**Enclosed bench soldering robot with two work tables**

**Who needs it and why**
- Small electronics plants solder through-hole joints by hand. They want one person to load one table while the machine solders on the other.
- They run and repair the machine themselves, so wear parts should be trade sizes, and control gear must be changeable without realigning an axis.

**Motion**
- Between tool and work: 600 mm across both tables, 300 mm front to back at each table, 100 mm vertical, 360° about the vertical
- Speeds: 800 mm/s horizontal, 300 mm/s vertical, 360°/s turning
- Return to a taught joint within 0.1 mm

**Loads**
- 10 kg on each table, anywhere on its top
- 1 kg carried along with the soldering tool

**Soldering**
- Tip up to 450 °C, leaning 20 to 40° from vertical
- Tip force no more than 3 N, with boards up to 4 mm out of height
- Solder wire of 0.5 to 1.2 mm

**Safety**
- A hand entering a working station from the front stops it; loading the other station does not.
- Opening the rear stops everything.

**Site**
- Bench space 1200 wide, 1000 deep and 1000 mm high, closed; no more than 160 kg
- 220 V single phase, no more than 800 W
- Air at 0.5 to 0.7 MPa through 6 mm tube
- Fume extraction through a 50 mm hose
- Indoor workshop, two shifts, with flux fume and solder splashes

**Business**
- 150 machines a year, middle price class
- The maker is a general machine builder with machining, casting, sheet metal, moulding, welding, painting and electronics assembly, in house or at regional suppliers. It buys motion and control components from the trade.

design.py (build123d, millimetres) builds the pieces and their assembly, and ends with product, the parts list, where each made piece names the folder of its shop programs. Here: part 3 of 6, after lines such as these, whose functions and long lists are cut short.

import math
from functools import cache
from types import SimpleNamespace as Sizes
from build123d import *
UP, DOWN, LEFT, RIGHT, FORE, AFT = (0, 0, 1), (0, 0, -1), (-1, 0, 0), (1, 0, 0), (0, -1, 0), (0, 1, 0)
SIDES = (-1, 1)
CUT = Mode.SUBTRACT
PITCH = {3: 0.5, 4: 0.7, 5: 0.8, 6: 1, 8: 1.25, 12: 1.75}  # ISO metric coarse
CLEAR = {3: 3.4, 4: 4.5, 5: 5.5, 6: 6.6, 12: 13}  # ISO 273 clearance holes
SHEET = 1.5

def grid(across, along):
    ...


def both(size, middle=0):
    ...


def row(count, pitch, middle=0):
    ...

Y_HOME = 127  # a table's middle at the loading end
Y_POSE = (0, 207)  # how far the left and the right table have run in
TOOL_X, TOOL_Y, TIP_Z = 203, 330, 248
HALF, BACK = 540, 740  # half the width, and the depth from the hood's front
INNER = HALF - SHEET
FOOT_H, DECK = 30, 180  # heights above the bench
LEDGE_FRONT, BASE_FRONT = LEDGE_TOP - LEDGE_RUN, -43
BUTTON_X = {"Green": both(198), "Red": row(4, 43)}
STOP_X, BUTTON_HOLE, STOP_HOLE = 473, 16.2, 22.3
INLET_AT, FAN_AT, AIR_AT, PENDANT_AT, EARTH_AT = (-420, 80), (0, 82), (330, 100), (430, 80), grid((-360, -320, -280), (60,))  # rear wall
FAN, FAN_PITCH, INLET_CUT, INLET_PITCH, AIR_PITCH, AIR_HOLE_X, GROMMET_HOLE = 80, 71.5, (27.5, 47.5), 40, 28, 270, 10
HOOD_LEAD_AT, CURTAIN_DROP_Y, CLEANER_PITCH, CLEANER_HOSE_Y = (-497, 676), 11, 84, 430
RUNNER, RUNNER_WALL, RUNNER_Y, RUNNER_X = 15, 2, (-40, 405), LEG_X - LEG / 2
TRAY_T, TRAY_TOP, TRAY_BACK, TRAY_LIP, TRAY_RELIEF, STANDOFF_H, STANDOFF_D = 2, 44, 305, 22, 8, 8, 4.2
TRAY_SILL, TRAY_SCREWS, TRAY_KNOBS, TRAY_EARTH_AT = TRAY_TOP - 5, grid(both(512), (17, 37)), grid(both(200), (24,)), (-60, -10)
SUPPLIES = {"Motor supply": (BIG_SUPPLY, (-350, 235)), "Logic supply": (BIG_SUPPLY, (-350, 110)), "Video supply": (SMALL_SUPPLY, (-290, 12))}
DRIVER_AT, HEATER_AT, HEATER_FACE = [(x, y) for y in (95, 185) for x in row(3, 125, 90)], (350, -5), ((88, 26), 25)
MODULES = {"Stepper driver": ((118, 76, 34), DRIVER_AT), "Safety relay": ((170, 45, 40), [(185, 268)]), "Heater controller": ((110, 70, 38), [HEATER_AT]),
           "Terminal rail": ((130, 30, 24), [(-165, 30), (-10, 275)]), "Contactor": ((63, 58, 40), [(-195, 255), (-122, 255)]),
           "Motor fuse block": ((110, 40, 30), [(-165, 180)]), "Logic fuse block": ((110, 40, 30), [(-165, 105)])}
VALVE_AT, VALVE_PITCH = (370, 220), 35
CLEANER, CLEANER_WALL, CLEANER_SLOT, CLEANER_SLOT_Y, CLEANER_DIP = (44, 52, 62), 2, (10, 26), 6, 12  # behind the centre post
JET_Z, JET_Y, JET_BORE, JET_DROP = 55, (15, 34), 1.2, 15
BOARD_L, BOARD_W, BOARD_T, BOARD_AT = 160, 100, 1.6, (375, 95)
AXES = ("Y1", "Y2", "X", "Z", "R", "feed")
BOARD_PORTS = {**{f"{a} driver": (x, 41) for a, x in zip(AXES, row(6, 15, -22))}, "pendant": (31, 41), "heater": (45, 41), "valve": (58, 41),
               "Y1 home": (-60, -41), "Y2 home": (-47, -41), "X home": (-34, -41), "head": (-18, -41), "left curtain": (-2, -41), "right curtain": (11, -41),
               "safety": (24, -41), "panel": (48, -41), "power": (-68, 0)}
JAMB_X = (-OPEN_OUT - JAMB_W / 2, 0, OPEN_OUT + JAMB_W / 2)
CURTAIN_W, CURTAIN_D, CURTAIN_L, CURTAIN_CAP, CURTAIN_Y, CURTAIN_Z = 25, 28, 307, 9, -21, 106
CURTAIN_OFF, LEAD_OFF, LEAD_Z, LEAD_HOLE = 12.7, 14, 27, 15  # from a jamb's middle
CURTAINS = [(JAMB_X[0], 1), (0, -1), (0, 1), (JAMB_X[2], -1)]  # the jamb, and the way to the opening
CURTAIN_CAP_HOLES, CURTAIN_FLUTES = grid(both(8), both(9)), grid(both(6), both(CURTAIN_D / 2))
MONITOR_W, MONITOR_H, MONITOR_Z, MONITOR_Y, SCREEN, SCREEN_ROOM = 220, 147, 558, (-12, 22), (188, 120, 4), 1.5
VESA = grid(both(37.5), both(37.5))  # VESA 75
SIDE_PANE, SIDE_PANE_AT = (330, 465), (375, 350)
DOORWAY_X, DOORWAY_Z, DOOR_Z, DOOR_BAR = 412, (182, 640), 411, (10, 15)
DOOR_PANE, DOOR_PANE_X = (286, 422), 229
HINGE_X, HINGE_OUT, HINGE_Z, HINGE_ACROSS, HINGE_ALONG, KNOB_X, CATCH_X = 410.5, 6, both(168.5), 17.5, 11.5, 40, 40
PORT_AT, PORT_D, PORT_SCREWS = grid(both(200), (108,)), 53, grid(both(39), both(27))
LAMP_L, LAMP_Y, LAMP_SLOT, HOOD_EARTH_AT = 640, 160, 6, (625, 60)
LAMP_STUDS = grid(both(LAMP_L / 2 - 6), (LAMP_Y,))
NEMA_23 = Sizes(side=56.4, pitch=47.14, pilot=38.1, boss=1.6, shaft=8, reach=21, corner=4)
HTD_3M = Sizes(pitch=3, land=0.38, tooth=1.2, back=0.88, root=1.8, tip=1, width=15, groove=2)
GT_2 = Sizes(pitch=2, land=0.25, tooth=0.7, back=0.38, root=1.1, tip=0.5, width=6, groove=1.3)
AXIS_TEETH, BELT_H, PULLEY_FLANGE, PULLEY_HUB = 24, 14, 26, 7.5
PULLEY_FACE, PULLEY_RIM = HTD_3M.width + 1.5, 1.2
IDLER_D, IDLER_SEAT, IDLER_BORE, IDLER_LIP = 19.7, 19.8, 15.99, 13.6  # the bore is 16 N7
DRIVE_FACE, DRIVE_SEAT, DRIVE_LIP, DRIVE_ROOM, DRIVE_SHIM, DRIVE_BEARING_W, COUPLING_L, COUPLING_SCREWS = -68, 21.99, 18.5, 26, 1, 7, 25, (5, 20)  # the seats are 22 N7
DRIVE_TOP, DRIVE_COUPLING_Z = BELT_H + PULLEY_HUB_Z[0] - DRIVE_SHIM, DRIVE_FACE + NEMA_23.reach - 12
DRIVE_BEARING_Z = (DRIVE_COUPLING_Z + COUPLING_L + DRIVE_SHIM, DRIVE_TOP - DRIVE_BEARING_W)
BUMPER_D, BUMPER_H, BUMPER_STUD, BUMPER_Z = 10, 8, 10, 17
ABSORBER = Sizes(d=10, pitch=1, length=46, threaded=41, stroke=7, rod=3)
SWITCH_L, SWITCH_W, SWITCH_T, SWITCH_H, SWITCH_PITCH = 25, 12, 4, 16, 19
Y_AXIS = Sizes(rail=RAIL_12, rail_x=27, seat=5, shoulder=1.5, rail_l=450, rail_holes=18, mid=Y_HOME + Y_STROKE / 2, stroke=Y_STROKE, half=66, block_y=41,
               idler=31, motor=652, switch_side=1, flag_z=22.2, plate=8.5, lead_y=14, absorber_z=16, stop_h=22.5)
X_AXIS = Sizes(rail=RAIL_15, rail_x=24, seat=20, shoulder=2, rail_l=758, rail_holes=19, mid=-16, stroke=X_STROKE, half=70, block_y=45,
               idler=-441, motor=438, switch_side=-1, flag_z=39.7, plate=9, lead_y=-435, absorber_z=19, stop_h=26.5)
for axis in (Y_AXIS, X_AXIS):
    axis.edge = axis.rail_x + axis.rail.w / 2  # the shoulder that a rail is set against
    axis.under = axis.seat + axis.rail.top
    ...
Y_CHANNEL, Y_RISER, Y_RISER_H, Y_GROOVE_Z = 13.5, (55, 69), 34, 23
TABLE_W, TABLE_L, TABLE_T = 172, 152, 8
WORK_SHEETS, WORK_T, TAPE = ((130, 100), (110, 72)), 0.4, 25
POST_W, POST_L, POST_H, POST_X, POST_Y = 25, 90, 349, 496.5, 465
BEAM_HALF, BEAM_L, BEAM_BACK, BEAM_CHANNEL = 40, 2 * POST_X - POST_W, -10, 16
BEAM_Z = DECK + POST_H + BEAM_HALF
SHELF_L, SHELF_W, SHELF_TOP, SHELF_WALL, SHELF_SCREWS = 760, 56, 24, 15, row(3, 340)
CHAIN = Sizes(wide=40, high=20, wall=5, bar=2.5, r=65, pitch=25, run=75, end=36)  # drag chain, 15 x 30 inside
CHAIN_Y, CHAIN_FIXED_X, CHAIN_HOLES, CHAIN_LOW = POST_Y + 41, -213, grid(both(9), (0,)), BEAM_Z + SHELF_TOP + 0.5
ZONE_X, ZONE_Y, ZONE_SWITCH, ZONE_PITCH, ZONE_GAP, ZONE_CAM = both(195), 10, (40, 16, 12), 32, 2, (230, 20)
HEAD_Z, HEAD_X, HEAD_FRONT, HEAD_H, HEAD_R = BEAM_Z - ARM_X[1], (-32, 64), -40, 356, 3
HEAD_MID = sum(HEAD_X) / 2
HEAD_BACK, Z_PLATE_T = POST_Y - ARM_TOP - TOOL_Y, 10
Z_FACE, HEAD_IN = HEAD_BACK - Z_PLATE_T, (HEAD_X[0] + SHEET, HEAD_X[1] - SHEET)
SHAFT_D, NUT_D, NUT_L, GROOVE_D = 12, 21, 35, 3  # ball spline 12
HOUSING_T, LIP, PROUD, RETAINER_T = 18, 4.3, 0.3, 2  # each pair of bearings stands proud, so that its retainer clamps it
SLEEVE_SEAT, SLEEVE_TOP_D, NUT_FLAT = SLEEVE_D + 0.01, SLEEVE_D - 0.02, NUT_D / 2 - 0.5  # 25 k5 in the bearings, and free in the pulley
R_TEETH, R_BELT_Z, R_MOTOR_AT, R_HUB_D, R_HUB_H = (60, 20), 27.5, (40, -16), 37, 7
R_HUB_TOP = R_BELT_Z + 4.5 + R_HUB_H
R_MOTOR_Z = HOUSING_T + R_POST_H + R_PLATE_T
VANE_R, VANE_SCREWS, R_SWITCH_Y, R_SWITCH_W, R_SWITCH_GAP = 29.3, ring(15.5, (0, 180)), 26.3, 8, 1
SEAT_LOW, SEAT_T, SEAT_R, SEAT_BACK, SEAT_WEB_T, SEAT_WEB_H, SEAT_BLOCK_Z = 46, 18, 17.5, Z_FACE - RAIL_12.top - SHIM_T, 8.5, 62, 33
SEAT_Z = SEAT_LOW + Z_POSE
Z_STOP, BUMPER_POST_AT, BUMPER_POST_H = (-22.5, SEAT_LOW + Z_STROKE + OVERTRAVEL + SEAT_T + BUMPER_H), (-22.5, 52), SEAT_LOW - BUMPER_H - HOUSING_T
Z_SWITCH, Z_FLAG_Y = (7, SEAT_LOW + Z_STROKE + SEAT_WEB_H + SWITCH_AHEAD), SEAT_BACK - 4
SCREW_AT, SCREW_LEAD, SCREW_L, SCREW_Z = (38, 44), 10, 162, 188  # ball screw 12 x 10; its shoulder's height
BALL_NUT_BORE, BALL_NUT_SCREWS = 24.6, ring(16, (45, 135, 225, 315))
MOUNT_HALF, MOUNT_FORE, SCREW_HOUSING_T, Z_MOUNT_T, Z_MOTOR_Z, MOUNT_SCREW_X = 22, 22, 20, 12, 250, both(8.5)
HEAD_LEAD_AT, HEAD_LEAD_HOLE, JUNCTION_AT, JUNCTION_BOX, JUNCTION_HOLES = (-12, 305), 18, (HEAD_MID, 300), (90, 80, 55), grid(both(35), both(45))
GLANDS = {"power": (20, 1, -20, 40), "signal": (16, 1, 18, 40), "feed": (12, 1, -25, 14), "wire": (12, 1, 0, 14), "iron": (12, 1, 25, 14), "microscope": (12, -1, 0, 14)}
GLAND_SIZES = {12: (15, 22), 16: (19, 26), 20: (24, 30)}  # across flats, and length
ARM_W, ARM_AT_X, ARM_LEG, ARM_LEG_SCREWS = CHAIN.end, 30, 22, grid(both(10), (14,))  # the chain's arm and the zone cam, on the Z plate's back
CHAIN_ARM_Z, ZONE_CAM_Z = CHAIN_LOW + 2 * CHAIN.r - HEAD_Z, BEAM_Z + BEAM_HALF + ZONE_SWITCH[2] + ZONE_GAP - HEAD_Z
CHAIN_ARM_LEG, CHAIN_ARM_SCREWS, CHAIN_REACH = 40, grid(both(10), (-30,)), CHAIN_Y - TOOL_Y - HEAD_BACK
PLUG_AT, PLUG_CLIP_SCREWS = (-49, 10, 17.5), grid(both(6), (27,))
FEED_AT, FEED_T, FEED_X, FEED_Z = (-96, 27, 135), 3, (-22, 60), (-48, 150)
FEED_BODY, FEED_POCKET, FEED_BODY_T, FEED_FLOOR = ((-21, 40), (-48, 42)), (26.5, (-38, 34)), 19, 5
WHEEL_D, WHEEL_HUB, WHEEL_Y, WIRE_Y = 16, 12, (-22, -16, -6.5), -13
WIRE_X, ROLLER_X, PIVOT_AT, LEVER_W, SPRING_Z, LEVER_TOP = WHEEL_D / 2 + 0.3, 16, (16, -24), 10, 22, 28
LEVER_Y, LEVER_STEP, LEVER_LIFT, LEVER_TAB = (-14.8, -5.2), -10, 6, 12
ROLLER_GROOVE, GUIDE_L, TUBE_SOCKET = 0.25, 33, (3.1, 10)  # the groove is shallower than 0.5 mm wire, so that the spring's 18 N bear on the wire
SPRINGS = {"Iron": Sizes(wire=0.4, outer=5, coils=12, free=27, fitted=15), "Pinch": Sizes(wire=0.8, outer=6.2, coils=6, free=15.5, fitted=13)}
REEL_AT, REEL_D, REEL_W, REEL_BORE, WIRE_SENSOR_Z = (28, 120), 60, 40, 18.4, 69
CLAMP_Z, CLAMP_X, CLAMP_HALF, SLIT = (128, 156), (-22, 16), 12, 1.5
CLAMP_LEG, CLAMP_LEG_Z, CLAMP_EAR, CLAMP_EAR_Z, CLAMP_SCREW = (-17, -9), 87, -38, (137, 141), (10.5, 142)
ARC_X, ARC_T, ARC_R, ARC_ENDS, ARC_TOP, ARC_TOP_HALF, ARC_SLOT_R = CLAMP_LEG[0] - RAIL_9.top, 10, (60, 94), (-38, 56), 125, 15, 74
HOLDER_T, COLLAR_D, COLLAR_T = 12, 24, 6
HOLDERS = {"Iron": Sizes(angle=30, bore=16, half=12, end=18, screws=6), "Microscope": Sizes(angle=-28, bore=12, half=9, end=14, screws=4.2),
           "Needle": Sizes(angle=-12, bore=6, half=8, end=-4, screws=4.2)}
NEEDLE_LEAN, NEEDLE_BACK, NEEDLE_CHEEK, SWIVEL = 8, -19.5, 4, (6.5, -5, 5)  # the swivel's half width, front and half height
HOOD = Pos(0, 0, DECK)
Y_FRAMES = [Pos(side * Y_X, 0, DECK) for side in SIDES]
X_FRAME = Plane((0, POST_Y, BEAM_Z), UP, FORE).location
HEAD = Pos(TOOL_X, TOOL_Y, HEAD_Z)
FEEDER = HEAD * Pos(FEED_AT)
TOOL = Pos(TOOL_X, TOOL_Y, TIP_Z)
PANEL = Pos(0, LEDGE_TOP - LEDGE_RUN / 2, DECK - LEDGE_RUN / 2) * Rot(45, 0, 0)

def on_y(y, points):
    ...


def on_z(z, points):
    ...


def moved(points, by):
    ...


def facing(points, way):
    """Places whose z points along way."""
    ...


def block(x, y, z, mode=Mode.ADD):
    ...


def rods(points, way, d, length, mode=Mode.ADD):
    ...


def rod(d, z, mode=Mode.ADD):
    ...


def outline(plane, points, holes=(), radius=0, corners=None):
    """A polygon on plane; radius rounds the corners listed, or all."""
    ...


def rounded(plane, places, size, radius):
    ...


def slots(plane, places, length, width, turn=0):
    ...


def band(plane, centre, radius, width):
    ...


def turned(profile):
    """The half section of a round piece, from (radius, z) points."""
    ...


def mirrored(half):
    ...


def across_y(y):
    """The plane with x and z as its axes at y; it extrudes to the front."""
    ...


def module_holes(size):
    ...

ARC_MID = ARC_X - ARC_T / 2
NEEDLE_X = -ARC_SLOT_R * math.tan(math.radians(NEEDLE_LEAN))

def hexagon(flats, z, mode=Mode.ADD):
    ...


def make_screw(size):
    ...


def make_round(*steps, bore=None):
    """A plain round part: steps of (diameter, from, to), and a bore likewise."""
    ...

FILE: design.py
# ================================================================ guides and drives
def rail_section(rail, play=0):
    w, waist, h = rail.w / 2 + play, rail.waist / 2 + play, rail.h
    return outline(Plane.XZ, mirrored([(w, 0), (w, 0.45 * h), (waist, 0.58 * h), (waist, 0.68 * h), (w, 0.8 * h), (w, h + play)]))


def make_rail(rail, length, count):
    with BuildPart() as bar:
        extrude(rail_section(rail), length / 2, both=True)
        with Locations(*on_z(rail.h, grid((0,), row(count, rail.pitch)))):
            CounterBoreHole(1.75, 3, rail.sink)
    return bar.part


def block_holes(rail):
    return on_z(rail.top, grid(both(rail.across / 2), both(rail.along / 2)))


def make_block(rail):
    with BuildPart() as carriage:
        block(both(rail.width / 2), both(rail.steel / 2), (rail.gap, rail.top))
        block(both(rail.width / 2 - 0.4), both(rail.length / 2), (rail.gap, rail.top - 0.5))  # end caps and wipers
        extrude(rail_section(rail, 0.05), rail.length, both=True, mode=CUT)
        rods(block_holes(rail), DOWN, 3, rail.deep, CUT)
    return carriage.part


def motor_holes(nema):
    return on_z(0, grid(both(nema.pitch / 2), both(nema.pitch / 2)))


def motor_socket(nema, length):
    return (0, nema.side / 2 + 5, 8 - length)


def make_motor(nema, length):
    with BuildPart() as motor:
        block(both(nema.side / 2), both(nema.side / 2), (-length, 0))
        chamfer(motor.edges().filter_by(Axis.Z), nema.corner)
        if nema is NEMA_23:
            for x, y, _ in motor_holes(nema):
                block((0.8 * x, 2 * x), (0.8 * y, 2 * y), (-length, -5), CUT)
            rods(motor_holes(nema), DOWN, 5.1, 5, CUT)
        else:
            rods(motor_holes(nema), DOWN, 3, 4.5, CUT)
        rod(nema.pilot, (0, nema.boss))
        rod(nema.shaft + 0.1, (-10.2, nema.boss), CUT)
        _, y, z = motor_socket(nema, length)
        block(both(7), (0, y), both(4, z))
    return motor.part


def make_motor_shaft(nema):
    with BuildPart() as shaft:
        rod(nema.shaft, (-10, nema.reach))
        chamfer(shaft.edges().group_by(Axis.Z)[-1], 0.3)
        block(both(nema.shaft), (nema.shaft / 2 - 0.5, nema.shaft), (nema.reach - 15, nema.reach), CUT)
    return shaft.part


def belt_run(belt, teeth, distance):
    """Pitch radii, the slant of the runs and their length, for pulleys at the origin and at y = distance."""
    r1, r2 = (n * belt.pitch / (2 * math.pi) for n in teeth)
    slant = math.asin((r1 - r2) / distance)
    return r1, r2, slant, distance * math.cos(slant)


def make_belt(belt, teeth, distance):
    r1, r2, slant, run = belt_run(belt, teeth, distance)
    wrap = r2 * (math.pi - 2 * slant)
    length = 2 * run + wrap + r1 * (math.pi + 2 * slant)

    def at(s, out):
        """The point s along the pitch line, and so far outside it."""
        y, r, angle, along = ((0, r1, slant, s) if s < run else (distance, r2, slant + (s - run) / r2, 0) if s < run + wrap
                              else (distance, r2, math.pi - slant, s - run - wrap) if s < 2 * run + wrap else (0, r1, math.pi - slant + (s - 2 * run - wrap) / r1, 0))
        return (r + out) * math.cos(angle) - along * math.sin(angle), y + (r + out) * math.sin(angle) + along * math.cos(angle)

    count = round(length / belt.pitch)
    tooth = [(-belt.root / 2, 0), (-belt.tip / 2, belt.tooth), (belt.tip / 2, belt.tooth), (belt.root / 2, 0)]
    inside = [at((k + 0.5) * length / count + s, -belt.land - deep) for k in range(count) for s, deep in tooth]
    a, b, c, d = (at(s, belt.back) for s in (0, run, run + wrap, 2 * run + wrap))
    with BuildLine() as back:
        Line(a, b)
        ThreePointArc(b, (0, distance + r2 + belt.back), c)
        Line(c, d)
        ThreePointArc(d, (0, -r1 - belt.back), a)
    with BuildPart() as loop:
        extrude(Face(back.wire(), [Wire.make_polygon(inside)]), belt.width, dir=UP)
    return loop.part


def make_pulley(belt, teeth, first, bore, flange, hub, hub_z, screw, taps=()):
    """The belt's middle is z = 0, the first groove lies at that angle, and the set screw comes from +y."""
    r = teeth * belt.pitch / (2 * math.pi) - belt.land - 0.02
    face = belt.width / 2 + (0.75 if belt is HTD_3M else 0.5)
    rim = PULLEY_RIM if belt is HTD_3M else 1
    with BuildPart() as pulley:
        with BuildSketch():
            Circle(r)
            with PolarLocations(r, teeth, first):
                Rectangle(2 * (belt.tooth + 0.08), belt.groove, mode=CUT)
        extrude(amount=face, both=True)
        for side in SIDES:
            rod(flange, (side * face, side * (face + rim)))
        rod(hub, hub_z)
        rod(bore, both(40), CUT)
        rods([(0, 0, sum(hub_z) / 2)], AFT, screw, hub, CUT)
        if taps:
            rods(taps, DOWN, 3, 6, CUT)
    return pulley.part


def make_ball_screw():
    with BuildPart() as screw:
        rod(12, (-SCREW_L, 0))
        rod(10, (0, 23))
        rod(8, (23, 35))
        block(both(4), (3.5, 4), (25, 35), CUT)
    return screw.part


def make_ball_nut():
    with BuildPart() as nut:
        rod(40, (-10, 0))
        block(both(20), both(15), (-10, 0), Mode.INTERSECT)
        rod(24, (0, 30))
        rod(12.4, (-10, 30), CUT)
        rods(on_z(0, BALL_NUT_SCREWS), DOWN, 4.5, 10, CUT)
    return nut.part


COUPLING_Z = SCREW_Z + 24.5


def make_coupling(upper):
    with BuildPart() as coupling:
        rod(20, (0, 8.5))
        rod(16, (8.5, 16.5))
        rod(20, (16.5, COUPLING_L))
        rod(8, (0, 12), CUT)
        rod(upper, (12, COUPLING_L), CUT)
        rods([(0, 0, z) for z in COUPLING_SCREWS], AFT, 4, 10, CUT)
    return coupling.part


def make_absorber():
    a = ABSORBER
    with BuildPart() as body:
        rod(a.d, (-a.threaded, 0))
        hexagon(7, (-a.length, -a.threaded))
        rod(a.rod, (-a.stroke - 4, 0), CUT)
    return body.part


def make_chain_end():
    c = CHAIN
    with BuildPart() as end:
        block(both(c.end / 2), both(c.wide / 2), (0, c.high))
        block(both(c.end / 2), both(c.wide / 2 - c.wall), (c.bar, c.high), CUT)
        rods(on_z(0, CHAIN_HOLES), UP, CLEAR[4], c.bar, CUT)
    return end.part


def make_drag_chain():
    """The moving end, the upper run and the bend."""
    c, bend = CHAIN, (CHAIN.end / 2 + CHAIN.run, 0, CHAIN.high / 2 - CHAIN.r)
    count = round(math.pi * c.r / c.pitch)
    links = [Pos(x, 0, c.high / 2) for x in row(c.run // c.pitch, c.pitch, (c.end + c.run) / 2)] + [Pos(bend) * Rot(0, a, 0) * Pos(0, 0, c.r) for a in row(count, 180 / count, 90)]
    with BuildPart() as chain:
        extrude(band(Plane.XZ, bend[::2], c.r, c.high), c.wide / 2, both=True)
        block((-c.r, bend[0]), both(c.wide), both(3 * c.r), CUT)
        block((c.end / 2, bend[0]), both(c.wide / 2), (0, c.high))
        block((0, bend[0] + 2 * c.r), both(c.wide / 2 - c.wall), both(3 * c.r), CUT)
        with Locations(*links), Locations(*[(0, 0, z) for z in both((c.high - c.bar) / 2 - 0.3)]):
            Box(c.pitch / 2, c.wide - c.wall, c.bar)
        with Locations(*links), Locations(*[(0, y, 0) for y in both(c.wide / 2)]):
            Cylinder(4, 2, rotation=(90, 0, 0), mode=CUT)  # the links' pins
        add(make_chain_end())
    return chain.part


SPLINE_L = HEAD_Z + SEAT_Z + LIP - TIP_Z - CLAMP_Z[0]
SPLINE_BALLS = grid((0,), both(SHAFT_D / 2 + 0.5))


def make_spline_shaft():
    with BuildPart() as shaft:
        rod(SHAFT_D, (-SPLINE_L, 0))
        chamfer(shaft.edges().group_by(Axis.Z)[0], 0.6)
        rods(on_z(0, SPLINE_BALLS), DOWN, GROOVE_D, SPLINE_L, CUT)
        rod(8, (0, 25))
    return shaft.part


def make_spline_nut():
    with BuildPart() as nut:
        rod(NUT_D, (-NUT_L, 0))
        block(both(NUT_D), (NUT_FLAT, NUT_D), (-R_HUB_H, 0), CUT)
        rod(SHAFT_D + 0.08, (-NUT_L, 0), CUT)
        rods(on_z(0, SPLINE_BALLS), DOWN, GROOVE_D - 0.06, NUT_L)  # the two rows of balls
    return nut.part


def switch_foot(wide=SWITCH_W):
    block(both(wide / 2), both(SWITCH_L / 2), (0, SWITCH_T))
    rods(on_z(0, grid((0,), both(SWITCH_PITCH / 2))), UP, CLEAR[3], SWITCH_T, CUT)


def make_slotted_switch():
    with BuildPart() as switch:
        switch_foot()
        block(both(SWITCH_W / 2), both(3.2), (0, SWITCH_H))
        block(both(2.5), both(3.2), (6, SWITCH_H), CUT)
    return switch.part


def make_r_switch():
    with BuildPart() as switch:
        switch_foot(R_SWITCH_W)
        block(both(R_SWITCH_W / 2), both(R_SWITCH_W / 2), (0, R_HUB_TOP - HOUSING_T - R_SWITCH_GAP))
    return switch.part


def make_wire_sensor():
    """The wire is threaded through it, in line with the feeder's inlet."""
    with BuildPart() as sensor:
        switch_foot()
        block(both(SWITCH_W / 2), both(5), (0, 6 - WIRE_Y))
        rods([(0, -6, -WIRE_Y)], AFT, 6, 12)  # ceramic eyes
        rods([(0, -6, -WIRE_Y)], AFT, 1.6, 12, CUT)
    return sensor.part


def make_zone_switch():
    length, width, high = ZONE_SWITCH
    with BuildPart() as switch:
        block(both(length / 2), both(width / 2), (0, SWITCH_T))
        block(both(ZONE_PITCH / 2 - 5), both(width / 2), (0, high))
        rods(on_z(0, grid(both(ZONE_PITCH / 2), (0,))), UP, CLEAR[3], SWITCH_T, CUT)
    return switch.part


def make_reel():
    return make_round((REEL_D, 0, 2), (40, 2, REEL_W - 2), (REEL_D, REEL_W - 2, REEL_W), bore=(REEL_BORE, 0, REEL_W))


def make_outlet():
    with BuildPart() as outlet:
        rod(2.5, (-GUIDE_L, -6))  # keeps the soft wire from buckling
        rod(5, (-6, 0))
        hexagon(8, (0, 4))
        rod(7, (4, 14))
        rod(1.5, (-GUIDE_L, 4), CUT)
        rod(TUBE_SOCKET[0], (14 - TUBE_SOCKET[1], 14), CUT)
    return outlet.part


IRON_L, MICROSCOPE_Z, NEEDLE_Z = 165, (25, 145), (7, 52, 96)


def make_feed_needle():
    """The tube bottoms in a push-in socket, and a cone leads the wire on."""
    (point, shank, top), (tube, deep) = NEEDLE_Z, TUBE_SOCKET
    with BuildPart() as needle:
        revolve(turned([(0.75, point), (1.05, point), (1.05, shank), (3, shank), (3, top), (3.5, top), (3.5, top + deep), (tube / 2, top + deep), (tube / 2, top), (1, top), (0.75, top - 2)]), Axis.Z)
    return needle.part


def make_iron_tip():
    with BuildPart() as tip:
        revolve(turned([(0, 0), (0.5, 0), (2.6, 12), (2.6, 20), (4, 22), (4, 58), (0, 58)]), Axis.Z)
    return tip.part


def make_iron():
    with BuildPart() as iron:
        revolve(turned([(0, 58), (6, 58), (8, 63), (8, IRON_L - 20), (4, IRON_L), (0, IRON_L)]), Axis.Z)
    return iron.part


def make_microscope():
    low, high = MICROSCOPE_Z
    with BuildPart() as scope:
        revolve(turned([(0, low + 1), (3, low + 1), (3, low), (4, low), (6, low + 12), (6, high - 2), (4, high), (0, high)]), Axis.Z)
    return scope.part


# ================================================================ hood fittings
def make_curtain_bar():
    with BuildPart() as bar:
        extrude(rounded(Plane.XY.offset(CURTAIN_CAP), [(0, 0)], (CURTAIN_W, CURTAIN_D), 2), CURTAIN_L - 2 * CURTAIN_CAP)
        block((CURTAIN_W / 2 - 1.5, CURTAIN_W / 2), both(6), (0, CURTAIN_L), CUT)
        rods(on_z(0, CURTAIN_FLUTES), UP, 1.4, CURTAIN_L, CUT)
    return bar.part

def make_curtain_caps():
    """Both end caps, the window between them, and the M12 socket."""
    with BuildPart() as caps:
        for z in (0, CURTAIN_L - CURTAIN_CAP):
            extrude(rounded(Plane.XY.offset(z), [(0, 0)], (CURTAIN_W, CURTAIN_D), 2), CURTAIN_CAP)
        block((CURTAIN_W / 2 - 1.5, CURTAIN_W / 2 - 0.2), both(6), (1, CURTAIN_L - 1))
        for z, way in ((0, UP), (CURTAIN_L, DOWN)):
            rods(on_z(z, CURTAIN_CAP_HOLES), way, 3, 7, CUT)
        rod(12, (-10, 0))
    return caps.part


PLUG_L, SOCKET_TOP, BOOT_L = 36, 15, 22


def make_plug():
    with BuildPart() as plug:
        revolve(turned([(6, -4), (7.5, -4), (7.5, -20), (6, -22), (3.2, -PLUG_L), (0, -PLUG_L), (0, -10.5), (6, -10.5)]), Axis.Z)
    return plug.part


def make_boot():
    with BuildPart() as boot:
        revolve(turned([(0, 0), (3.6, 0), (2.6, BOOT_L), (0, BOOT_L)]), Axis.Z)
    return boot.part


def make_monitor():
    with BuildPart() as case:
        extrude(rounded(across_y(MONITOR_Y[1]), [(0, 0)], (MONITOR_W, MONITOR_H), 2), MONITOR_Y[1] - MONITOR_Y[0])
        chamfer(case.edges().group_by(Axis.Y)[0], 1)
        block(both(SCREEN[0] / 2 + SCREEN_ROOM), (MONITOR_Y[0], MONITOR_Y[0] + 3), both(SCREEN[1] / 2 + SCREEN_ROOM, SCREEN[2]), CUT)
        rods([(90, MONITOR_Y[0], -66)], AFT, 3, 1, CUT)  # pilot light
        rods(on_y(MONITOR_Y[1], VESA), FORE, 4, 8, CUT)
    return case.part


def make_screen():
    with BuildPart() as screen:
        block(both(SCREEN[0] / 2), (MONITOR_Y[0] + 1, MONITOR_Y[0] + 3), both(SCREEN[1] / 2, SCREEN[2]))
    return screen.part


def leaf_holes(side):
    return on_y(-HINGE_OUT, grid((side * HINGE_ACROSS,), both(HINGE_ALONG)))


def make_hinge_leaf(side):
    """Side 1 is the wall's leaf, with the pin; side -1 the door's."""
    with BuildPart() as leaf:
        block((side * 7, side * 25), (-HINGE_OUT, 1), both(24))
        for z in [(-24, -9), (9, 24)] if side > 0 else [both(8.9)]:
            rod(11, z)
            block((0, side * 7), (-5, 1), z)
        rod(5 if side > 0 else 5.1, both(9), Mode.ADD if side > 0 else CUT)
        rods(leaf_holes(side), AFT, 5, 7, CUT)
    return leaf.part


def make_catch():
    with BuildPart() as catch:
        block(both(19), (-4, 0), (-28, 5))
        block(both(10), (0, DOOR_BAR[1]), (-28, -14))
        rods(on_y(0, grid(both(14), (0,))), FORE, CLEAR[3], 4, CUT)
    return catch.part


def make_lamp():
    with BuildPart() as lamp:
        block(both(LAMP_L / 2), both(12), (-3, 0))
        block(both(LAMP_L / 2 - 14), both(15), (-20, 0))
        fillet(lamp.edges().filter_by(Axis.X).group_by(Axis.Z)[0], 10)
        extrude(slots(Plane.XY, moved(LAMP_STUDS, (0, -LAMP_Y)), LAMP_SLOT, CLEAR[3]), -3, mode=CUT)  # slotted feet, which also let the bar grow as it warms
    return lamp.part


def make_work_sheet(size):
    with BuildPart() as sheet:
        block(both(size[0] / 2), both(size[1] / 2), (0, WORK_T))
    return sheet.part


def make_tape():
    """Its origin lies on the corner of the sheet that it holds down."""
    with BuildPart() as tape:
        block(both(TAPE / 2, -3), both(TAPE / 2, -3), (0, 2 * WORK_T))
        block((-TAPE, 0), (-TAPE, 0), (0, WORK_T), CUT)
    return tape.part


# ================================================================ electrics and air
BUTTON_DEEP, STOP_DEEP, TERMINAL_H = 30, 47, 15


def make_button():
    with BuildPart() as button:
        revolve(turned([(0, -BUTTON_DEEP), (7, -BUTTON_DEEP), (7, -15), (8, -15), (8, 0), (9, 0), (9, 1), (8, 2), (6.5, 2), (6.5, 0), (7, 0), (7, -2), (0, -2)]), Axis.Z)
    return button.part


def make_button_cap():
    with BuildPart() as cap:
        rod(14, (-2, 0))
        rod(13, (0, 3))
        fillet(cap.edges().group_by(Axis.Z)[-1], 0.9)
    return cap.part


def make_stop_body():
    with BuildPart() as body:
        rod(28, (0, 8))
        rod(22, (-16, 0))
        block(both(8), both(7), (-STOP_DEEP, -16))
    return body.part


def make_stop_head():
    with BuildPart() as head:
        revolve(turned([(0, 8), (10, 8), (10, 15), (17, 17), (17, 25), (14, 29), (7, 31), (0, 31)]), Axis.Z)
    return head.part


def make_supply(case):
    length, width, high = case.size
    with BuildPart() as supply:
        block(both(length / 2), both(width / 2), (0, high))
        block((length / 2 - 14, length / 2), both(width / 2 - 2), (TERMINAL_H, high), CUT)
        with Locations((-8, 0, high)), GridLocations(10, 1, int(length / 14), 1):
            Box(4, width - 20, 2, mode=CUT)
        rods(on_z(0, case.holes), UP, case.thread, case.deep, CUT)
    return supply.part


def make_module(size):
    """A potted or cased unit with a row of terminals along each side."""
    length, width, high = size
    with BuildPart() as module:
        block(both(length / 2), both(width / 2), (0, 3))
        block(both(length / 2 - 9), both(width / 2), (0, TERMINAL_H))
        block(both(length / 2 - 9), both(width / 2 - 10), (0, high))
        rods(on_z(0, module_holes(size)), UP, CLEAR[3], 3, CUT)
    return module.part


HEATER_NOSE, HEATER_DISPLAY = BASE_FRONT - TRAY_T - 1 - HEATER_AT[1], ((-40, 4), both(9, HEATER_FACE[1]))


def make_heater_controller():
    (wide, high), height = HEATER_FACE
    with BuildPart() as unit:
        add(make_module(MODULES["Heater controller"][0]))
        block(both(wide / 2), (HEATER_NOSE, 0), both(high / 2, height))
        block(HEATER_DISPLAY[0], (HEATER_NOSE, HEATER_NOSE + 1), HEATER_DISPLAY[1], CUT)
        rods(on_y(HEATER_NOSE, grid(row(3, 12, 25), (height,))), FORE, 8, 1.5)  # set, down and up
    return unit.part


def make_heater_display():
    with BuildPart() as display:
        block(HEATER_DISPLAY[0], (HEATER_NOSE + 0.2, HEATER_NOSE + 1), HEATER_DISPLAY[1])
    return display.part


def make_valve():
    with BuildPart() as valve:
        block(both(24), both(13.5), (0, 18))
        block((24, 62), both(11), (0, 22))
        rods([(0, -26, 9)], AFT, 11, 52)
        rods(on_z(0, grid(both(VALVE_PITCH / 2), (0,))), UP, CLEAR[3], 18, CUT)
    return valve.part


def make_regulator():
    with BuildPart() as regulator:
        block(both(20), (0, 40), both(18))
        rods([(0, 20, 18)], UP, 28, 34)
        rods([(0, 20, -18)], DOWN, 32, 48)
        rods([(0, 40, 0)], AFT, 34, 16)
        rods([(-36, 22, 0)], RIGHT, 14, 72)  # G1/4 fittings for 6 mm tube
        rods(on_y(0, grid(both(AIR_PITCH / 2), (0,))), AFT, 4, 9, CUT)
    return regulator.part


CLEANER_RIM, JET_WAY = CLEANER[2] - CLEANER_WALL, (0, -math.cos(math.radians(JET_DROP)), -math.sin(math.radians(JET_DROP)))
CLEANER_VENT_Z = row(6, 6, 25)


def make_cleaner():
    """The jet blows the solder off the tip, down into brass wool in a liner that lifts out; the air leaves through a filter behind the slots in each end."""
    (wide, long, _), (mouth, end) = CLEANER, JET_Y
    with BuildPart() as box:
        block(both(12), both(CLEANER_PITCH / 2 + 6), (0, 3))
        extrude(rounded(Plane.XY, [(0, 0)], (wide, long), 5), CLEANER_RIM)
        extrude(rounded(Plane.XY.offset(4), [(0, 0)], (wide - 2 * CLEANER_WALL, long - 2 * CLEANER_WALL), 3), CLEANER_RIM, mode=CUT)
        rods([(0, mouth, JET_Z)], AFT, 8, end - mouth)
        rods([(0, mouth + 2, JET_Z)], AFT, 4, end - mouth, CUT)  # the bore of a 6 x 4 tube
        rods([(0, mouth + 3, JET_Z)], JET_WAY, JET_BORE, 5, CUT)
        extrude(slots(Plane.XZ, grid((0,), CLEANER_VENT_Z), 32, 4), long, both=True, mode=CUT)
        rods(on_z(0, grid((0,), both(CLEANER_PITCH / 2))), UP, CLEAR[4], 3, CUT)
    return box.part


def make_cleaner_lid():
    """Only the tip and the needle pass its slot, which has a sixth of the vents' area."""
    with BuildPart() as lid:
        extrude(rounded(Plane.XY.offset(CLEANER_RIM), [(0, 0)], CLEANER[:2], 5), CLEANER_WALL)
        extrude(rounded(Plane.XY.offset(CLEANER_RIM), [(0, CLEANER_SLOT_Y)], CLEANER_SLOT, 3), CLEANER_WALL, mode=CUT)
    return lid.part


def make_inlet():
    with BuildPart() as inlet:
        block(both(15.5), both(25.7), (0, 3))
        block(both(25), both(6), (0, 3))
        extrude(rounded(Plane.XY, [(0, 0)], [s - 0.4 for s in INLET_CUT], 2), -24)
        block(both(12), (-21, -6), (-12, 3), CUT)
        rods([(-7, -14.5, -12), (7, -14.5, -12), (0, -11, -12)], UP, 2.5, 12)
        block(both(10), (8, 20), (3, 6))  # rocker
        rods(on_z(0, grid(both(INLET_PITCH / 2), (0,))), UP, CLEAR[3], 3, CUT)
    return inlet.part


FAN_T, FAN_HOLES = 25, grid(both(FAN_PITCH / 2), both(FAN_PITCH / 2))


def make_fan():
    with BuildPart() as fan:
        extrude(rounded(Plane.XY, [(0, 0)], (FAN, FAN), 4), FAN_T)
        rod(FAN - 4, (0, FAN_T), CUT)
        rod(35, (0, FAN_T - 2))
        block(both(FAN / 2), both(2), (0, 3))
        block(both(2), both(FAN / 2), (0, 3))
        for k in range(7):
            with Locations(Rot(0, 0, k * 360 / 7) * Pos(26, 0, 13) * Rot(45, 0, 0)):
                Box(20, 20, 1.2)
        rods(on_z(0, FAN_HOLES), UP, 4.3, FAN_T, CUT)
    return fan.part


def make_ring_lug():
    with BuildPart() as lug:
        rod(8, (0, 0.8))
        block(both(2), (0, 9), (0, 0.8))
        block(both(2), (8, 16), (0, 4))
        rod(4.3, (0, 1), CUT)
    return lug.part


def make_junction():
    """The leads inside the head enter through its back, and the others through a gland each."""
    wide, high, deep = JUNCTION_BOX
    with BuildPart() as box:
        extrude(rounded(Plane.XY, [(0, 0)], (wide, high + 20), 5), 3)
        extrude(rounded(Plane.XY, [(0, 0)], (wide, high), 4), deep)
        for d, side, y, z in GLANDS.values():
            flats, length = GLAND_SIZES[d]
            with BuildSketch(Plane((side * wide / 2, y, z), AFT, (side, 0, 0))) as nut:
                RegularPolygon(flats / 2, 6, major_radius=False)
            extrude(nut.sketch, length - 8)
            rods([(side * wide / 2, y, z)], (side, 0, 0), flats - 2, length)
        rods([(JUNCTION_AT[0] - HEAD_LEAD_AT[0], HEAD_LEAD_AT[1] - JUNCTION_AT[1], 0)], UP, HEAD_LEAD_HOLE, 3, CUT)
        rods(on_z(0, JUNCTION_HOLES), UP, CLEAR[3], 3, CUT)
    return box.part


# ================================================================ places
COPIES, STANDARD = {}, {}  # each copy's name, body and place by piece; the standard parts' names


def put(name, shape, places, body="frame"):
    """The copies of a piece; several bodies share them evenly."""
    bodies = (body,) if isinstance(body, str) else body
    COPIES[name] = [Sizes(name=f"{name}-{k + 1}", body=bodies[k * len(bodies) // len(places)], place=p) for k, p in enumerate(places)]
    return [p * shape for p in places]


def at(frames, points, way=UP):
    frames = frames if isinstance(frames, list) else [frames]
    return [frame * p for frame in frames for p in (facing(points, way) if way != UP else map(Pos, points))]


def screws(name, size, places, body="frame"):
    """Each place's z points out of the screw's head."""
    STANDARD[name] = size
    return put(name, make_screw(size), places, body)


def frame(origin, x, z):
    return Plane(origin, x, z).location


WORLD, FLIP, HALF_TURN = Pos(), Rot(0, 180, 0), Rot(0, 0, 180)
TRAY, WALL = Pos(0, 0, TRAY_TOP), Pos(0, BACK, 0)
DOORS = [HOOD * WALL * Pos(0, 0, DOOR_Z) * turn for turn in (FLIP, WORLD)]
HINGES = [door * Pos(HINGE_X, HINGE_OUT, z) for door in DOORS for z in HINGE_Z]
SIDE_PANES = [HOOD * frame((side * INNER, *SIDE_PANE_AT), AFT, (-side, 0, 0)) for side in SIDES]
DOOR_PANES = [door * frame((DOOR_PANE_X, -SHEET, 0), RIGHT, FORE) for door in DOORS]
BARS = [HOOD * Pos(x + way * CURTAIN_OFF, CURTAIN_Y, CURTAIN_Z) * (WORLD if way > 0 else HALF_TURN) for x, way in CURTAINS]
CLIPS = [HOOD * Pos(x + way * CURTAIN_OFF, 0, CURTAIN_Z) * end for x, way in CURTAINS for end in (FLIP, Pos(0, 0, CURTAIN_L))]
PORTS = [HOOD * frame((x, BACK, z), RIGHT, AFT) for x, z in PORT_AT]
BUTTONS = {colour: [PANEL * Pos(x, 0, 0) for x in places] for colour, places in BUTTON_X.items()}
STOP = PANEL * Pos(STOP_X, 0, 0)
FAN_FRAME = frame((FAN_AT[0], BACK - SHEET, FAN_AT[1]), RIGHT, FORE)
INLET, PENDANT = (frame((x, BACK, z), LEFT, AFT) for x, z in (INLET_AT, PENDANT_AT))
EARTH_STUDS = [*(frame((x, BACK, z), RIGHT, FORE) for x, z in EARTH_AT), HOOD * frame((-HALF, *HOOD_EARTH_AT), FORE, RIGHT), TRAY * Pos(*TRAY_EARTH_AT, -TRAY_T)]
EARTHS = [stud * Pos(0, 0, t) for stud, t in zip(EARTH_STUDS, (SHEET,) * 4 + (TRAY_T,))]
GROMMETS = [frame((AIR_HOLE_X, BACK, AIR_AT[1]), LEFT, AFT), *(HOOD * frame((x + way * LEAD_OFF, 0, LEAD_Z), RIGHT, FORE) for x, way in CURTAINS)]
BOARD = Pos(*BOARD_AT, TRAY_TOP - TRAY_T + STANDOFF_H)
RUNNERS = [frame((side * RUNNER_X, RUNNER_Y[0], TRAY_TOP - TRAY_T - RUNNER_WALL + RUNNER / 2), (0, 0, -side), AFT) for side in SIDES]
JAMBS, CLEANER_FRAME = at(HOOD, on_z(0, grid(JAMB_X, (0,)))), HOOD * Pos(0, TOOL_Y, 0)

TABLES, ROTORS, IDLERS = ("left table", "right table"), ("Y1 rotor", "Y2 rotor", "X rotor"), ("Y1 idler", "Y2 idler", "X idler")
Y_CARS = [f * Pos(0, Y_HOME + run, 0) for f, run in zip(Y_FRAMES, Y_POSE)]
X_CAR = X_FRAME * Pos(0, -TOOL_X - HEAD_MID, 0)
BELT_AXES = [(Y_FRAMES[0], Y_AXIS), (Y_FRAMES[1], Y_AXIS), (X_FRAME, X_AXIS)]
DRIVES = [f * Pos(0, a.motor, 0) * HALF_TURN for f, a in BELT_AXES]
MOTORS, AXIS_COUPLINGS, PULLEYS = (at(DRIVES, [(0, 0, z)]) for z in (DRIVE_FACE, DRIVE_COUPLING_Z, BELT_H))
DRIVE_BEARINGS = at(DRIVES, [(0, 0, z) for z in DRIVE_BEARING_Z])
BELT_STOPS = [f * Pos(*p, a.seat) * turn for f, a in BELT_AXES for p, turn in zip(a.stops, (HALF_TURN, WORLD))]
ABSORBERS = [place for k, block_at in enumerate(BELT_STOPS) for place in at(block_at, [(0, 0, BELT_AXES[k // 2][1].absorber_z)], FORE)]
IDLER_AT = [f * Pos(0, a.idler, 0) for f, a in BELT_AXES]
IDLER_BEARINGS = on_z(IDLER_SEAT - 10, [(0, 0)]) + on_z(IDLER_SEAT - 5, [(0, 0)])
TABLE_TOPS = [car * Pos(0, 0, Y_RISER_H + TABLE_T) for car in Y_CARS]
TAPES = [top * Pos(a * w / 2, b * l / 2, 0) * Rot(0, 0, 90 * k) for top, (w, l) in zip(TABLE_TOPS, WORK_SHEETS) for k, (a, b) in enumerate(((1, 1), (-1, 1), (-1, -1), (1, -1)))]
POSTS = [Pos(side * POST_X, POST_Y, DECK) for side in SIDES]
ENDS = [post * Pos(0, 0, POST_H) for post in POSTS]
SHELF = Pos(0, POST_Y - BEAM_BACK, BEAM_Z)
CHAIN_FIXED = Pos(CHAIN_FIXED_X, CHAIN_Y, BEAM_Z + SHELF_TOP)
ZONES = [Pos(x + ARM_AT_X, POST_Y - ZONE_Y, BEAM_Z + BEAM_HALF) for x in ZONE_X]

Z_PLATE = HEAD * Pos(0, Z_FACE, 0)
Z_FRAME = Z_PLATE * frame((0, 0, 0), RIGHT, FORE)
SEAT = HEAD * Pos(0, 0, SEAT_Z)
SCREW = HEAD * Pos(*SCREW_AT, SCREW_Z)
SCREW_HOUSING, Z_MOUNT = SCREW * Pos(0, 0, -LIP), HEAD * Pos(*SCREW_AT, Z_MOTOR_Z)
Z_MOTOR, COUPLING = Z_MOUNT * Rot(0, 0, 90) * FLIP, HEAD * Pos(*SCREW_AT, COUPLING_Z) * Rot(0, 0, 90)
R_MOTOR = HEAD * Pos(*R_MOTOR_AT, R_MOTOR_Z) * FLIP
R_PULLEYS = [HEAD * Pos(0, 0, R_BELT_Z), HEAD * Pos(*R_MOTOR_AT, R_BELT_Z)]
R_DISTANCE, R_TURNED = math.hypot(*R_MOTOR_AT), math.degrees(math.atan2(-R_MOTOR_AT[0], R_MOTOR_AT[1]))
_, R_SMALL, R_SLANT, R_RUN = belt_run(GT_2, R_TEETH, R_DISTANCE)
R_GROOVES = (R_TURNED + math.degrees(R_SLANT) + 180 / R_TEETH[0], R_TURNED + math.degrees(R_SLANT + (GT_2.pitch / 2 - R_RUN) / R_SMALL))
R_HUB_Z = (R_HUB_TOP - R_HUB_H - R_BELT_Z, R_HUB_TOP - R_BELT_Z)
R_TAPS = on_z(R_HUB_Z[1], VANE_SCREWS)
RETAINER_AT = {"Spline": HEAD * Pos(0, 0, HOUSING_T + PROUD), "Seat": SEAT * Pos(0, 0, SEAT_T + PROUD), "Screw": SCREW_HOUSING * Pos(0, 0, SCREW_HOUSING_T + PROUD)}
Z_STOP_BLOCK = Z_FRAME * Pos(*Z_STOP, 0)
BUMPER_POST = HEAD * Pos(*BUMPER_POST_AT, HOUSING_T)
BUMPERS = [*at(Z_STOP_BLOCK, [(0, 0, BUMPER_Z)], FORE), BUMPER_POST * Pos(0, 0, BUMPER_POST_H)]
FEED_AXIS = FEEDER * frame((0, 0, 0), RIGHT, FORE)
FEED_MOTOR, FEED_WHEEL = FEED_AXIS * Pos(0, 0, -FEED_T), FEED_AXIS * Rot(0, 0, 90)
ROLLER, REEL = FEED_AXIS * Pos(ROLLER_X, 0, 0.5 - LEVER_STEP), FEED_AXIS * Pos(*REEL_AT, 0)
OUTLET, WIRE_INLET = (FEEDER * Pos(WIRE_X, WIRE_Y, z) * turn for z, turn in zip(FEED_BODY[1], (FLIP, WORLD)))
PINCH = FEEDER * frame((ROLLER_X + LEVER_W / 2 - 2, sum(LEVER_Y) / 2, SPRING_Z), AFT, RIGHT)
SOCKET = HEAD * Pos(PLUG_AT)
JUNCTION = HEAD * frame((JUNCTION_AT[0], HEAD_BACK, JUNCTION_AT[1]), LEFT, AFT)
CHAIN_ARM, CAM = (HEAD * Pos(ARM_AT_X, HEAD_BACK, z) for z in (CHAIN_ARM_Z, ZONE_CAM_Z))
CHAIN_MOVING = CHAIN_ARM * Pos(0, CHAIN_REACH, 0)
SWITCHES = [*(f * Pos(*a.switch, a.seat) for f, a in BELT_AXES), Z_FRAME * Pos(*Z_SWITCH, 0) * HALF_TURN]
R_SWITCH, WIRE_SENSOR = HEAD * Pos(0, R_SWITCH_Y, HOUSING_T) * Rot(0, 0, -90), FEED_AXIS * Pos(WIRE_X, WIRE_SENSOR_Z, 0) * HALF_TURN
FLAGS = [*(car * Pos(a.switch[0], -a.half, a.flag_z) for car, a in zip([*Y_CARS, X_CAR], (Y_AXIS, Y_AXIS, X_AXIS))),
         SEAT * frame((Z_SWITCH[0], Z_FLAG_Y, SEAT_WEB_H), LEFT, FORE)]
TOOL_RAIL = TOOL * frame((CLAMP_LEG[0], 0, 0), FORE, LEFT)
LEANS = {name: TOOL * Rot(-h.angle, 0, 0) for name, h in HOLDERS.items()}
HOLDER_AT = {name: lean * Pos(0, 0, ARC_SLOT_R) for name, lean in LEANS.items()}
NEEDLE = LEANS["Needle"] * Rot(0, -NEEDLE_LEAN, 0)
NEEDLE_SWIVEL, COLLAR = NEEDLE * Pos(0, 0, math.hypot(ARC_SLOT_R, NEEDLE_X)), HOLDER_AT["Iron"] * Pos(0, 0, HOLDER_T / 2)
IRON_SPRING = TOOL * Pos(ARC_MID, 0, CLAMP_EAR_Z[1])
SPRING_NUT = IRON_SPRING * Pos(0, 0, SPRINGS["Iron"].fitted)


def put_module(name):
    size, places = MODULES[name]
    return put(name, make_module(size), at(TRAY, on_z(0, places)))


def rail_heads(rail, seat):
    return seat + rail.h - rail.sink


def pair(place, width):
    return [place, place * Pos(0, 0, width)]


# ================================================================ words for the product
CREAM, WHITE, BLACK, ALU, GROUND, ZINC = "#d9d8d1 paint", "#f4f5f1 paint", "black plastic", "aluminium", "ground steel", "zinc steel"


def made(material, finish, *names):
    return {name: {"folder": name.lower().replace(" ", "_"), "material": material, "finish": finish} for name in names}


def bought(name, material, finish, grams, *threads, **more):
    listed = {"threads": [t for some in threads for t in some]} if threads else {}
    return {"bought": name, "material": material, "finish": finish, "grams": grams, **listed, **more}


def thread(male, d, points, way, length, pitch=None):
    return [{"male": male, "d": d, "pitch": pitch or PITCH[d], "from": list(p), "to": [a + length * b for a, b in zip(p, way)]} for p in points]


def male(d, start, length, pitch=None):
    return thread(True, d, [(0, 0, start)], UP, length, pitch)


def female(d, points, way, length, pitch=None):
    return thread(False, d, points, way, length, pitch)


def xyz(place, *point):
    return [round(v, 3) for v in (place * Pos(*point or (0, 0, 0))).position]


def way_of(place, way=UP):
    return [round(b - a, 3) + 0 for a, b in zip(xyz(place), xyz(place, *way))]


def copies(name, part=0, of=1):
    """The copies of a piece, or one of several even shares of them."""
    every = COPIES[name]
    return every[len(every) * part // of:len(every) * (part + 1) // of]


def named(*pieces):
    return [c.name for piece in pieces for c in (COPIES[piece] if isinstance(piece, str) and piece in COPIES else piece if isinstance(piece, list) else [Sizes(name=piece)])]


def joined(how, *pairs):
    """Joins the copies of two pieces in turn; where one piece has fewer, each of them takes its share."""
    joins = []
    for a, b in pairs:
        a, b = named(a), named(b)
        count = max(len(a), len(b))
        joins += [[a[k * len(a) // count], b[k * len(b) // count], how] for k in range(count)]
    return joins


def first(*pieces):
    return {"put": named(*pieces)}


def come(way, travel, *pieces):
    return {"put": named(*pieces), "from": list(way), "travel": travel}


def driven(*pieces, way=UP, travel=None):
    """Steps for screws, nuts and the like, each coming along its own axis."""
    ways = {}
    for piece in pieces:
        for c in COPIES[piece] if isinstance(piece, str) else piece:
            length = travel or int(STANDARD[c.name.rsplit("-", 1)[0]].split("x")[-1]) + 2
            ways.setdefault((tuple(way_of(c.place, way)), length), []).append(c)
    return [come(*key, some) for key, some in ways.items()]


def aside(name, way, travel, *steps):
    return [{"group": name, "steps": list(steps)}, come(way, travel, "@" + name)]


def laid(*pieces):
    return {"put": named(*pieces), "in_place": "wound"}


def joint(name, kind, on, moves, place, way=UP, span=None, **more):
    return {"name": name, "type": kind, "on": on, "moves": moves, "at": xyz(place), "axis": way_of(place, way), **({"range": list(span)} if span else {}), **more}


def stop(name, at, *between):
    return {"joint": name, "at": at, "between": list(between)}


def drive_steps(k, way):
    """The pulley's shaft is built up in its housing; the pulley passes through the spigot's bore, and the motor follows."""
    def of(name, n=None):
        some = copies(name, k, 3)
        return some if n is None else some[n:n + 1]

    back = [-v for v in way]
    return [*aside(f"drive {k + 1}", way, 45, first(of("Drive housing")), come(way, 45, of("Drive outer ring", 0), of("Drive inner ring", 0)),
                   come(back, 30, of("Drive spacer")), come(back, 15, of("Drive outer ring", 1), of("Drive inner ring", 1)), come(back, 55, of("Pulley shaft")),
                   come(back, 30, of("Drive shim", 1)), come(back, 30, of("Axis pulley")), *driven(of("Axis pulley screw")),
                   come(way, 45, of("Drive shim", 0)), come(way, 45, of("Axis coupling")), *driven(of("Axis coupling screw", 1), travel=30)),
            come(way, 25, of("Axis motor"), of("Axis motor shaft")), *driven(of("Axis motor screw")), *driven(of("Axis coupling screw", 0), travel=30)]


def idler_steps(k, way):
    def of(name):
        return copies(name, k, 3)

    back = [-v for v in way]
    wheel = aside(f"idler wheel {k + 1}", way, 20, first(of("Idler")), *(come(back, 20, of("Idler outer ring")[n:n + 1], of("Idler inner ring")[n:n + 1]) for n in (1, 0)))
    return [come(way, 15, of("Jack pin")),
            *aside(f"idler {k + 1}", way, 40, first(of("Idler slide")), *driven(of("Jack screw")), come(way, 5, of("Idler axle")), *driven(of("Axle screw")), *wheel,
                   come(way, 5, of("Idler washer")), *driven(of("Idler screw"))), *driven(of("Slide screw"))]


def stop_steps(way, n):
    """The absorber is screwed in from the carriage's side, over the block's screws."""
    return [come(way, 30, named("Y stop block", "X stop block")[n]), *driven(copies("Belt stop screw", n, 6)),
            come(way_of(ABSORBERS[n]), ABSORBER.length + 2, copies("Shock absorber", n, 6), copies("Absorber rod", n, 6))]


def pressed(name, way, travel, sheet, *fasteners, side=UP):
    """A sheet takes its press-in nuts or studs before it is welded in."""
    return aside(name, way, travel, first(sheet), *driven(*fasteners, way=side, travel=12))


def bearing_steps(name, travel=30):
    return [come(UP, travel, f"{name} outer ring-{n}", f"{name} inner ring-{n}") for n in (1, 2)]


def y_slide_steps(k):
    def of(name):
        return copies(name, k, 2)

    side = ("Left", "Right")[k]
    carriage = aside(f"{side} carriage", UP, 40, first(of("Y carriage")), come(DOWN, 25, copies("Belt jaw", k, 3), of("Y back jaw")), *driven(of("Y jaw screw"), of("Y back jaw screw")),
                     come(FORE, 5, copies("Home flag", k, 4)), *driven(copies("Flag screw", k, 4)))
    return aside(f"{side} slide", UP, 160, first(f"{side} station plate"), come(UP, 20, of("Slide dowel")), come(UP, 10, of("Y body")), *driven(of("Y body screw")),
                 come(UP, 20, of("Y rail")), *driven(of("Y rail screw")), *stop_steps(UP, 2 * k), come(AFT, 470, of("Y block")),
                 *stop_steps(UP, 2 * k + 1), come(UP, 20, copies("Home switch", k, 4)), *driven(copies("Switch screw", k, 6)),
                 *drive_steps(k, DOWN), *idler_steps(k, UP), laid(of("Y belt")), *carriage, *driven(of("Y block screw")),
                 come(UP, 40, of("Y end cap")), *driven(of("Y cap screw")), come(UP, 20, of("Y cover")), *driven(of("Y cover screw")),
                 come(UP, 10, of("Table")), *driven(of("Table screw")))


def door_steps(k):
    def of(name):
        return copies(name, k, 2)

    return [*aside(f"door {k + 1}", AFT, 40, first(of("Door")), come(AFT, 12, of("Door window stud")), come(FORE, 20, of("Door window")), come(AFT, 5, of("Door knob")), come(AFT, 5, of("Wall leaf"), of("Door leaf")),
                   come(FORE, 8, of("Door window nut")), *driven(of("Knob screw"), of("Door leaf screw"))), *driven(of("Wall leaf screw"), travel=40)]


def curtain_steps(k):
    def of(name):
        return copies(name, k, 4)

    return [*aside(f"curtain {k + 1}", FORE, 20, first(of("Curtain bar"), of("Curtain optics")), *driven(of("Curtain bracket"), travel=15), *driven(of("Curtain end screw"))),
            *driven(of("Curtain screw")), come(DOWN, 10, of("Curtain plug"))]


# ================================================================ cables and hoses
BEND = 3.3  # a bend's radius, in diameters
TERMINAL_Z, GREY, BLUE, GREEN, RED, YELLOW = TRAY_TOP + TERMINAL_H, "dark grey rubber", "#3b7fd0 plastic", "#7fb52a rubber", "#b3261e rubber", "#e0b400 rubber"
LOOP_Y, FRONT_LOOP_Y = (425, 605), 335  # every lead to the tray lies in a loop behind it, so that it draws out by 300 with all connected


def bends(d, *corners, body="frame"):
    """Points and directions along straight runs with round corners."""
    corners = [Vector(*c) for c in corners]
    ways = [(b - a).normalized() for a, b in zip(corners, corners[1:])]
    points = [(corners[0], ways[0])]
    for corner, a, b in zip(corners[1:], ways, ways[1:]):
        reach = BEND * d * math.tan(math.radians(a.get_angle(b)) / 2)
        points += [(corner - a * reach, a), (corner + b * reach, b)]
    points.append((corners[-1], ways[-1]))
    return [[body, [round(v, 1) for v in p], [round(v, 3) for v in way]] for p, way in points]


def cable(d, finish, through):
    return {"d": d, "finish": finish, "through": through}


def lead(d, *corners, finish="black rubber", body="frame"):
    return cable(d, finish, bends(d, *corners, body=body))


def dressed(d, start, end, level):
    """Corners from above start to a terminal on the tray: along y, along x, and down."""
    square = min(abs(start[0] - end[0]), abs(start[1] - end[1])) > 2 * BEND * d + 1
    return [(*start[:2], level), *[(start[0], end[1], level)] * square, (*end[:2], level), end]


def link(d, start, end, level, finish=GREY):
    return lead(d, start, *dressed(d, start, end, level), finish=finish)


def slack(start, end, level, turn=LOOP_Y[1], fold=0):
    """Corners from start back to the loop's turn, and forward to a terminal on the tray; a lead from the rear is first folded so far aside."""
    x, y, z = start
    return [start, *[(x, LOOP_Y[0], z), (x + fold, LOOP_Y[0], z)] * bool(fold), (x + fold, turn, z), (end[0], turn, level), (*end[:2], level), end]


def terminal(name, k, along, side):
    (_, width, _), places = MODULES[name]
    return places[k][0] + along, places[k][1] + side * (width / 2 - 5), TERMINAL_Z


def supply(name, across):
    case, (x, y) = SUPPLIES[name]
    return x + case.size[0] / 2 - 7, y + across, TERMINAL_Z


def port_of(name, along=0):
    x, y = BOARD_PORTS[name]
    return tuple(xyz(BOARD, x + along, y, BOARD_T))


def rail(k, along, side):
    """The first rail spreads the mains and the earth; the second takes the head's harness."""
    return terminal("Terminal rail", k, along, side)


def driver(axis, along, side):
    return terminal("Stepper driver", AXES.index(axis), along, side)


RELAY_WAYS = {1: ("curtain 1", "curtain 2", "door", "curtain 3", "reset", "left zone", "right zone", "curtain 4", "stop"),
              -1: ("supply", "contactor 1", "contactor 2", "Y1", "Y2", "X", "left curtain", "right curtain", "safety")}
FUSE_WAYS = ("lamp", "heater", "brake", "video", "fan", "relay", "board")
HEAD_WAYS = ("earth", "video", "Z", "encoder", "brake", "R", "feed", "sensors", "iron")
POLES = {"mains": -18, "heater": -6, "brake": 6, "coil": 18}


def relay(way):
    side = 1 if way in RELAY_WAYS[1] else -1
    return terminal("Safety relay", 0, row(9, 18)[RELAY_WAYS[side].index(way)], side)


def fuse(way):
    return terminal("Logic fuse block", 0, row(7, 13)[FUSE_WAYS.index(way)], 1)


def to_head(way):
    return rail(1, row(9, 12)[HEAD_WAYS.index(way)], -1)

def through_contactors(d, pole, start, end, level, finish=GREY):
    """In at the first contactor's front, across behind both, and out at the second's front."""
    first_in, first_out, second_in, second_out = (terminal("Contactor", k, POLES[pole] * (1 - 2 * k), side) for k, side in ((0, -1), (0, 1), (1, 1), (1, -1)))
    return [link(d, start, first_in, level, finish), link(d, first_out, second_in, level, finish), link(d, second_out, end, level, finish)]


def lug(k):
    return xyz(EARTHS[k], 0, 16, 2)


def tray_cables():
    """The wiring that stays on the tray."""
    heater = [terminal("Heater controller", 0, x, 1) for x in row(3, 30)]
    cables = [link(5, rail(0, -40, -1), supply("Video supply", -14), 82, "black rubber"), link(5, rail(0, -40, 1), supply("Logic supply", -40), 82, "black rubber"),
              *through_contactors(5, "mains", rail(0, -10, 1), supply("Motor supply", -40), 104, "black rubber"),
              lead(2.5, lug(4), xyz(EARTHS[4], 0, 30, 2), *dressed(2.5, xyz(EARTHS[4], 0, 30, 2), rail(0, 50, -1), 76), finish=GREEN),
              link(2.5, rail(0, 50, 1), to_head("earth"), 88, GREEN),
              link(5, supply("Motor supply", 40), terminal("Motor fuse block", 0, -40, 1), 92, RED), link(5, supply("Logic supply", 40), terminal("Logic fuse block", 0, -40, -1), 88),
              link(3, supply("Video supply", 14), terminal("Logic fuse block", 0, 0, -1), 78), link(3, fuse("video"), to_head("video"), 91),
              link(3, fuse("board"), port_of("power"), 86), link(3, fuse("relay"), relay("supply"), 94),
              *through_contactors(4, "heater", fuse("heater"), heater[0], 98), link(4, heater[2], to_head("iron"), 104), link(3, port_of("heater"), heater[1], 90),
              *through_contactors(3, "brake", fuse("brake"), driver("Z", -20, 1), 92), link(3, driver("Z", -10, 1), to_head("brake"), 86),
              *(link(3, relay(f"contactor {k + 1}"), terminal("Contactor", k, POLES["coil"] * (1 - 2 * k), -1), 88 + 7 * k, YELLOW) for k in range(2)),
              *(link(3, relay(axis), driver(axis, 20, 1), 96 + 4 * k, YELLOW) for k, axis in enumerate(AXES[:3])),
              *(link(3, driver(a, 40, 1), driver(b, 30, 1), 84, YELLOW) for a, b in zip(AXES[2:], AXES[3:])),
              *(link(3, relay(way), port_of(way), 98 + 4 * k) for k, way in enumerate(("left curtain", "right curtain", "safety"))),
              link(4, port_of("head"), to_head("sensors"), 94), link(4, driver("Z", 0, -1), to_head("encoder"), 101),
              *(link(4, driver(axis, 0, 1), to_head(axis), 89 + 4 * k) for k, axis in enumerate(AXES[3:])),
              *(link(2, xyz(TRAY, VALVE_AT[0] + 45 + 4 * side, VALVE_AT[1] + 4 * side, 22), port_of("valve", 1.25 * side), 82 + 2 * side) for side in SIDES)]
    for k, axis in enumerate(AXES):
        cables += [link(4, terminal("Motor fuse block", 0, row(6, 15)[k], -1), driver(axis, -40, 1), 82 + 4 * k, RED), link(3, port_of(f"{axis} driver"), driver(axis, 40, -1), 106 - 4 * k)]
    return cables
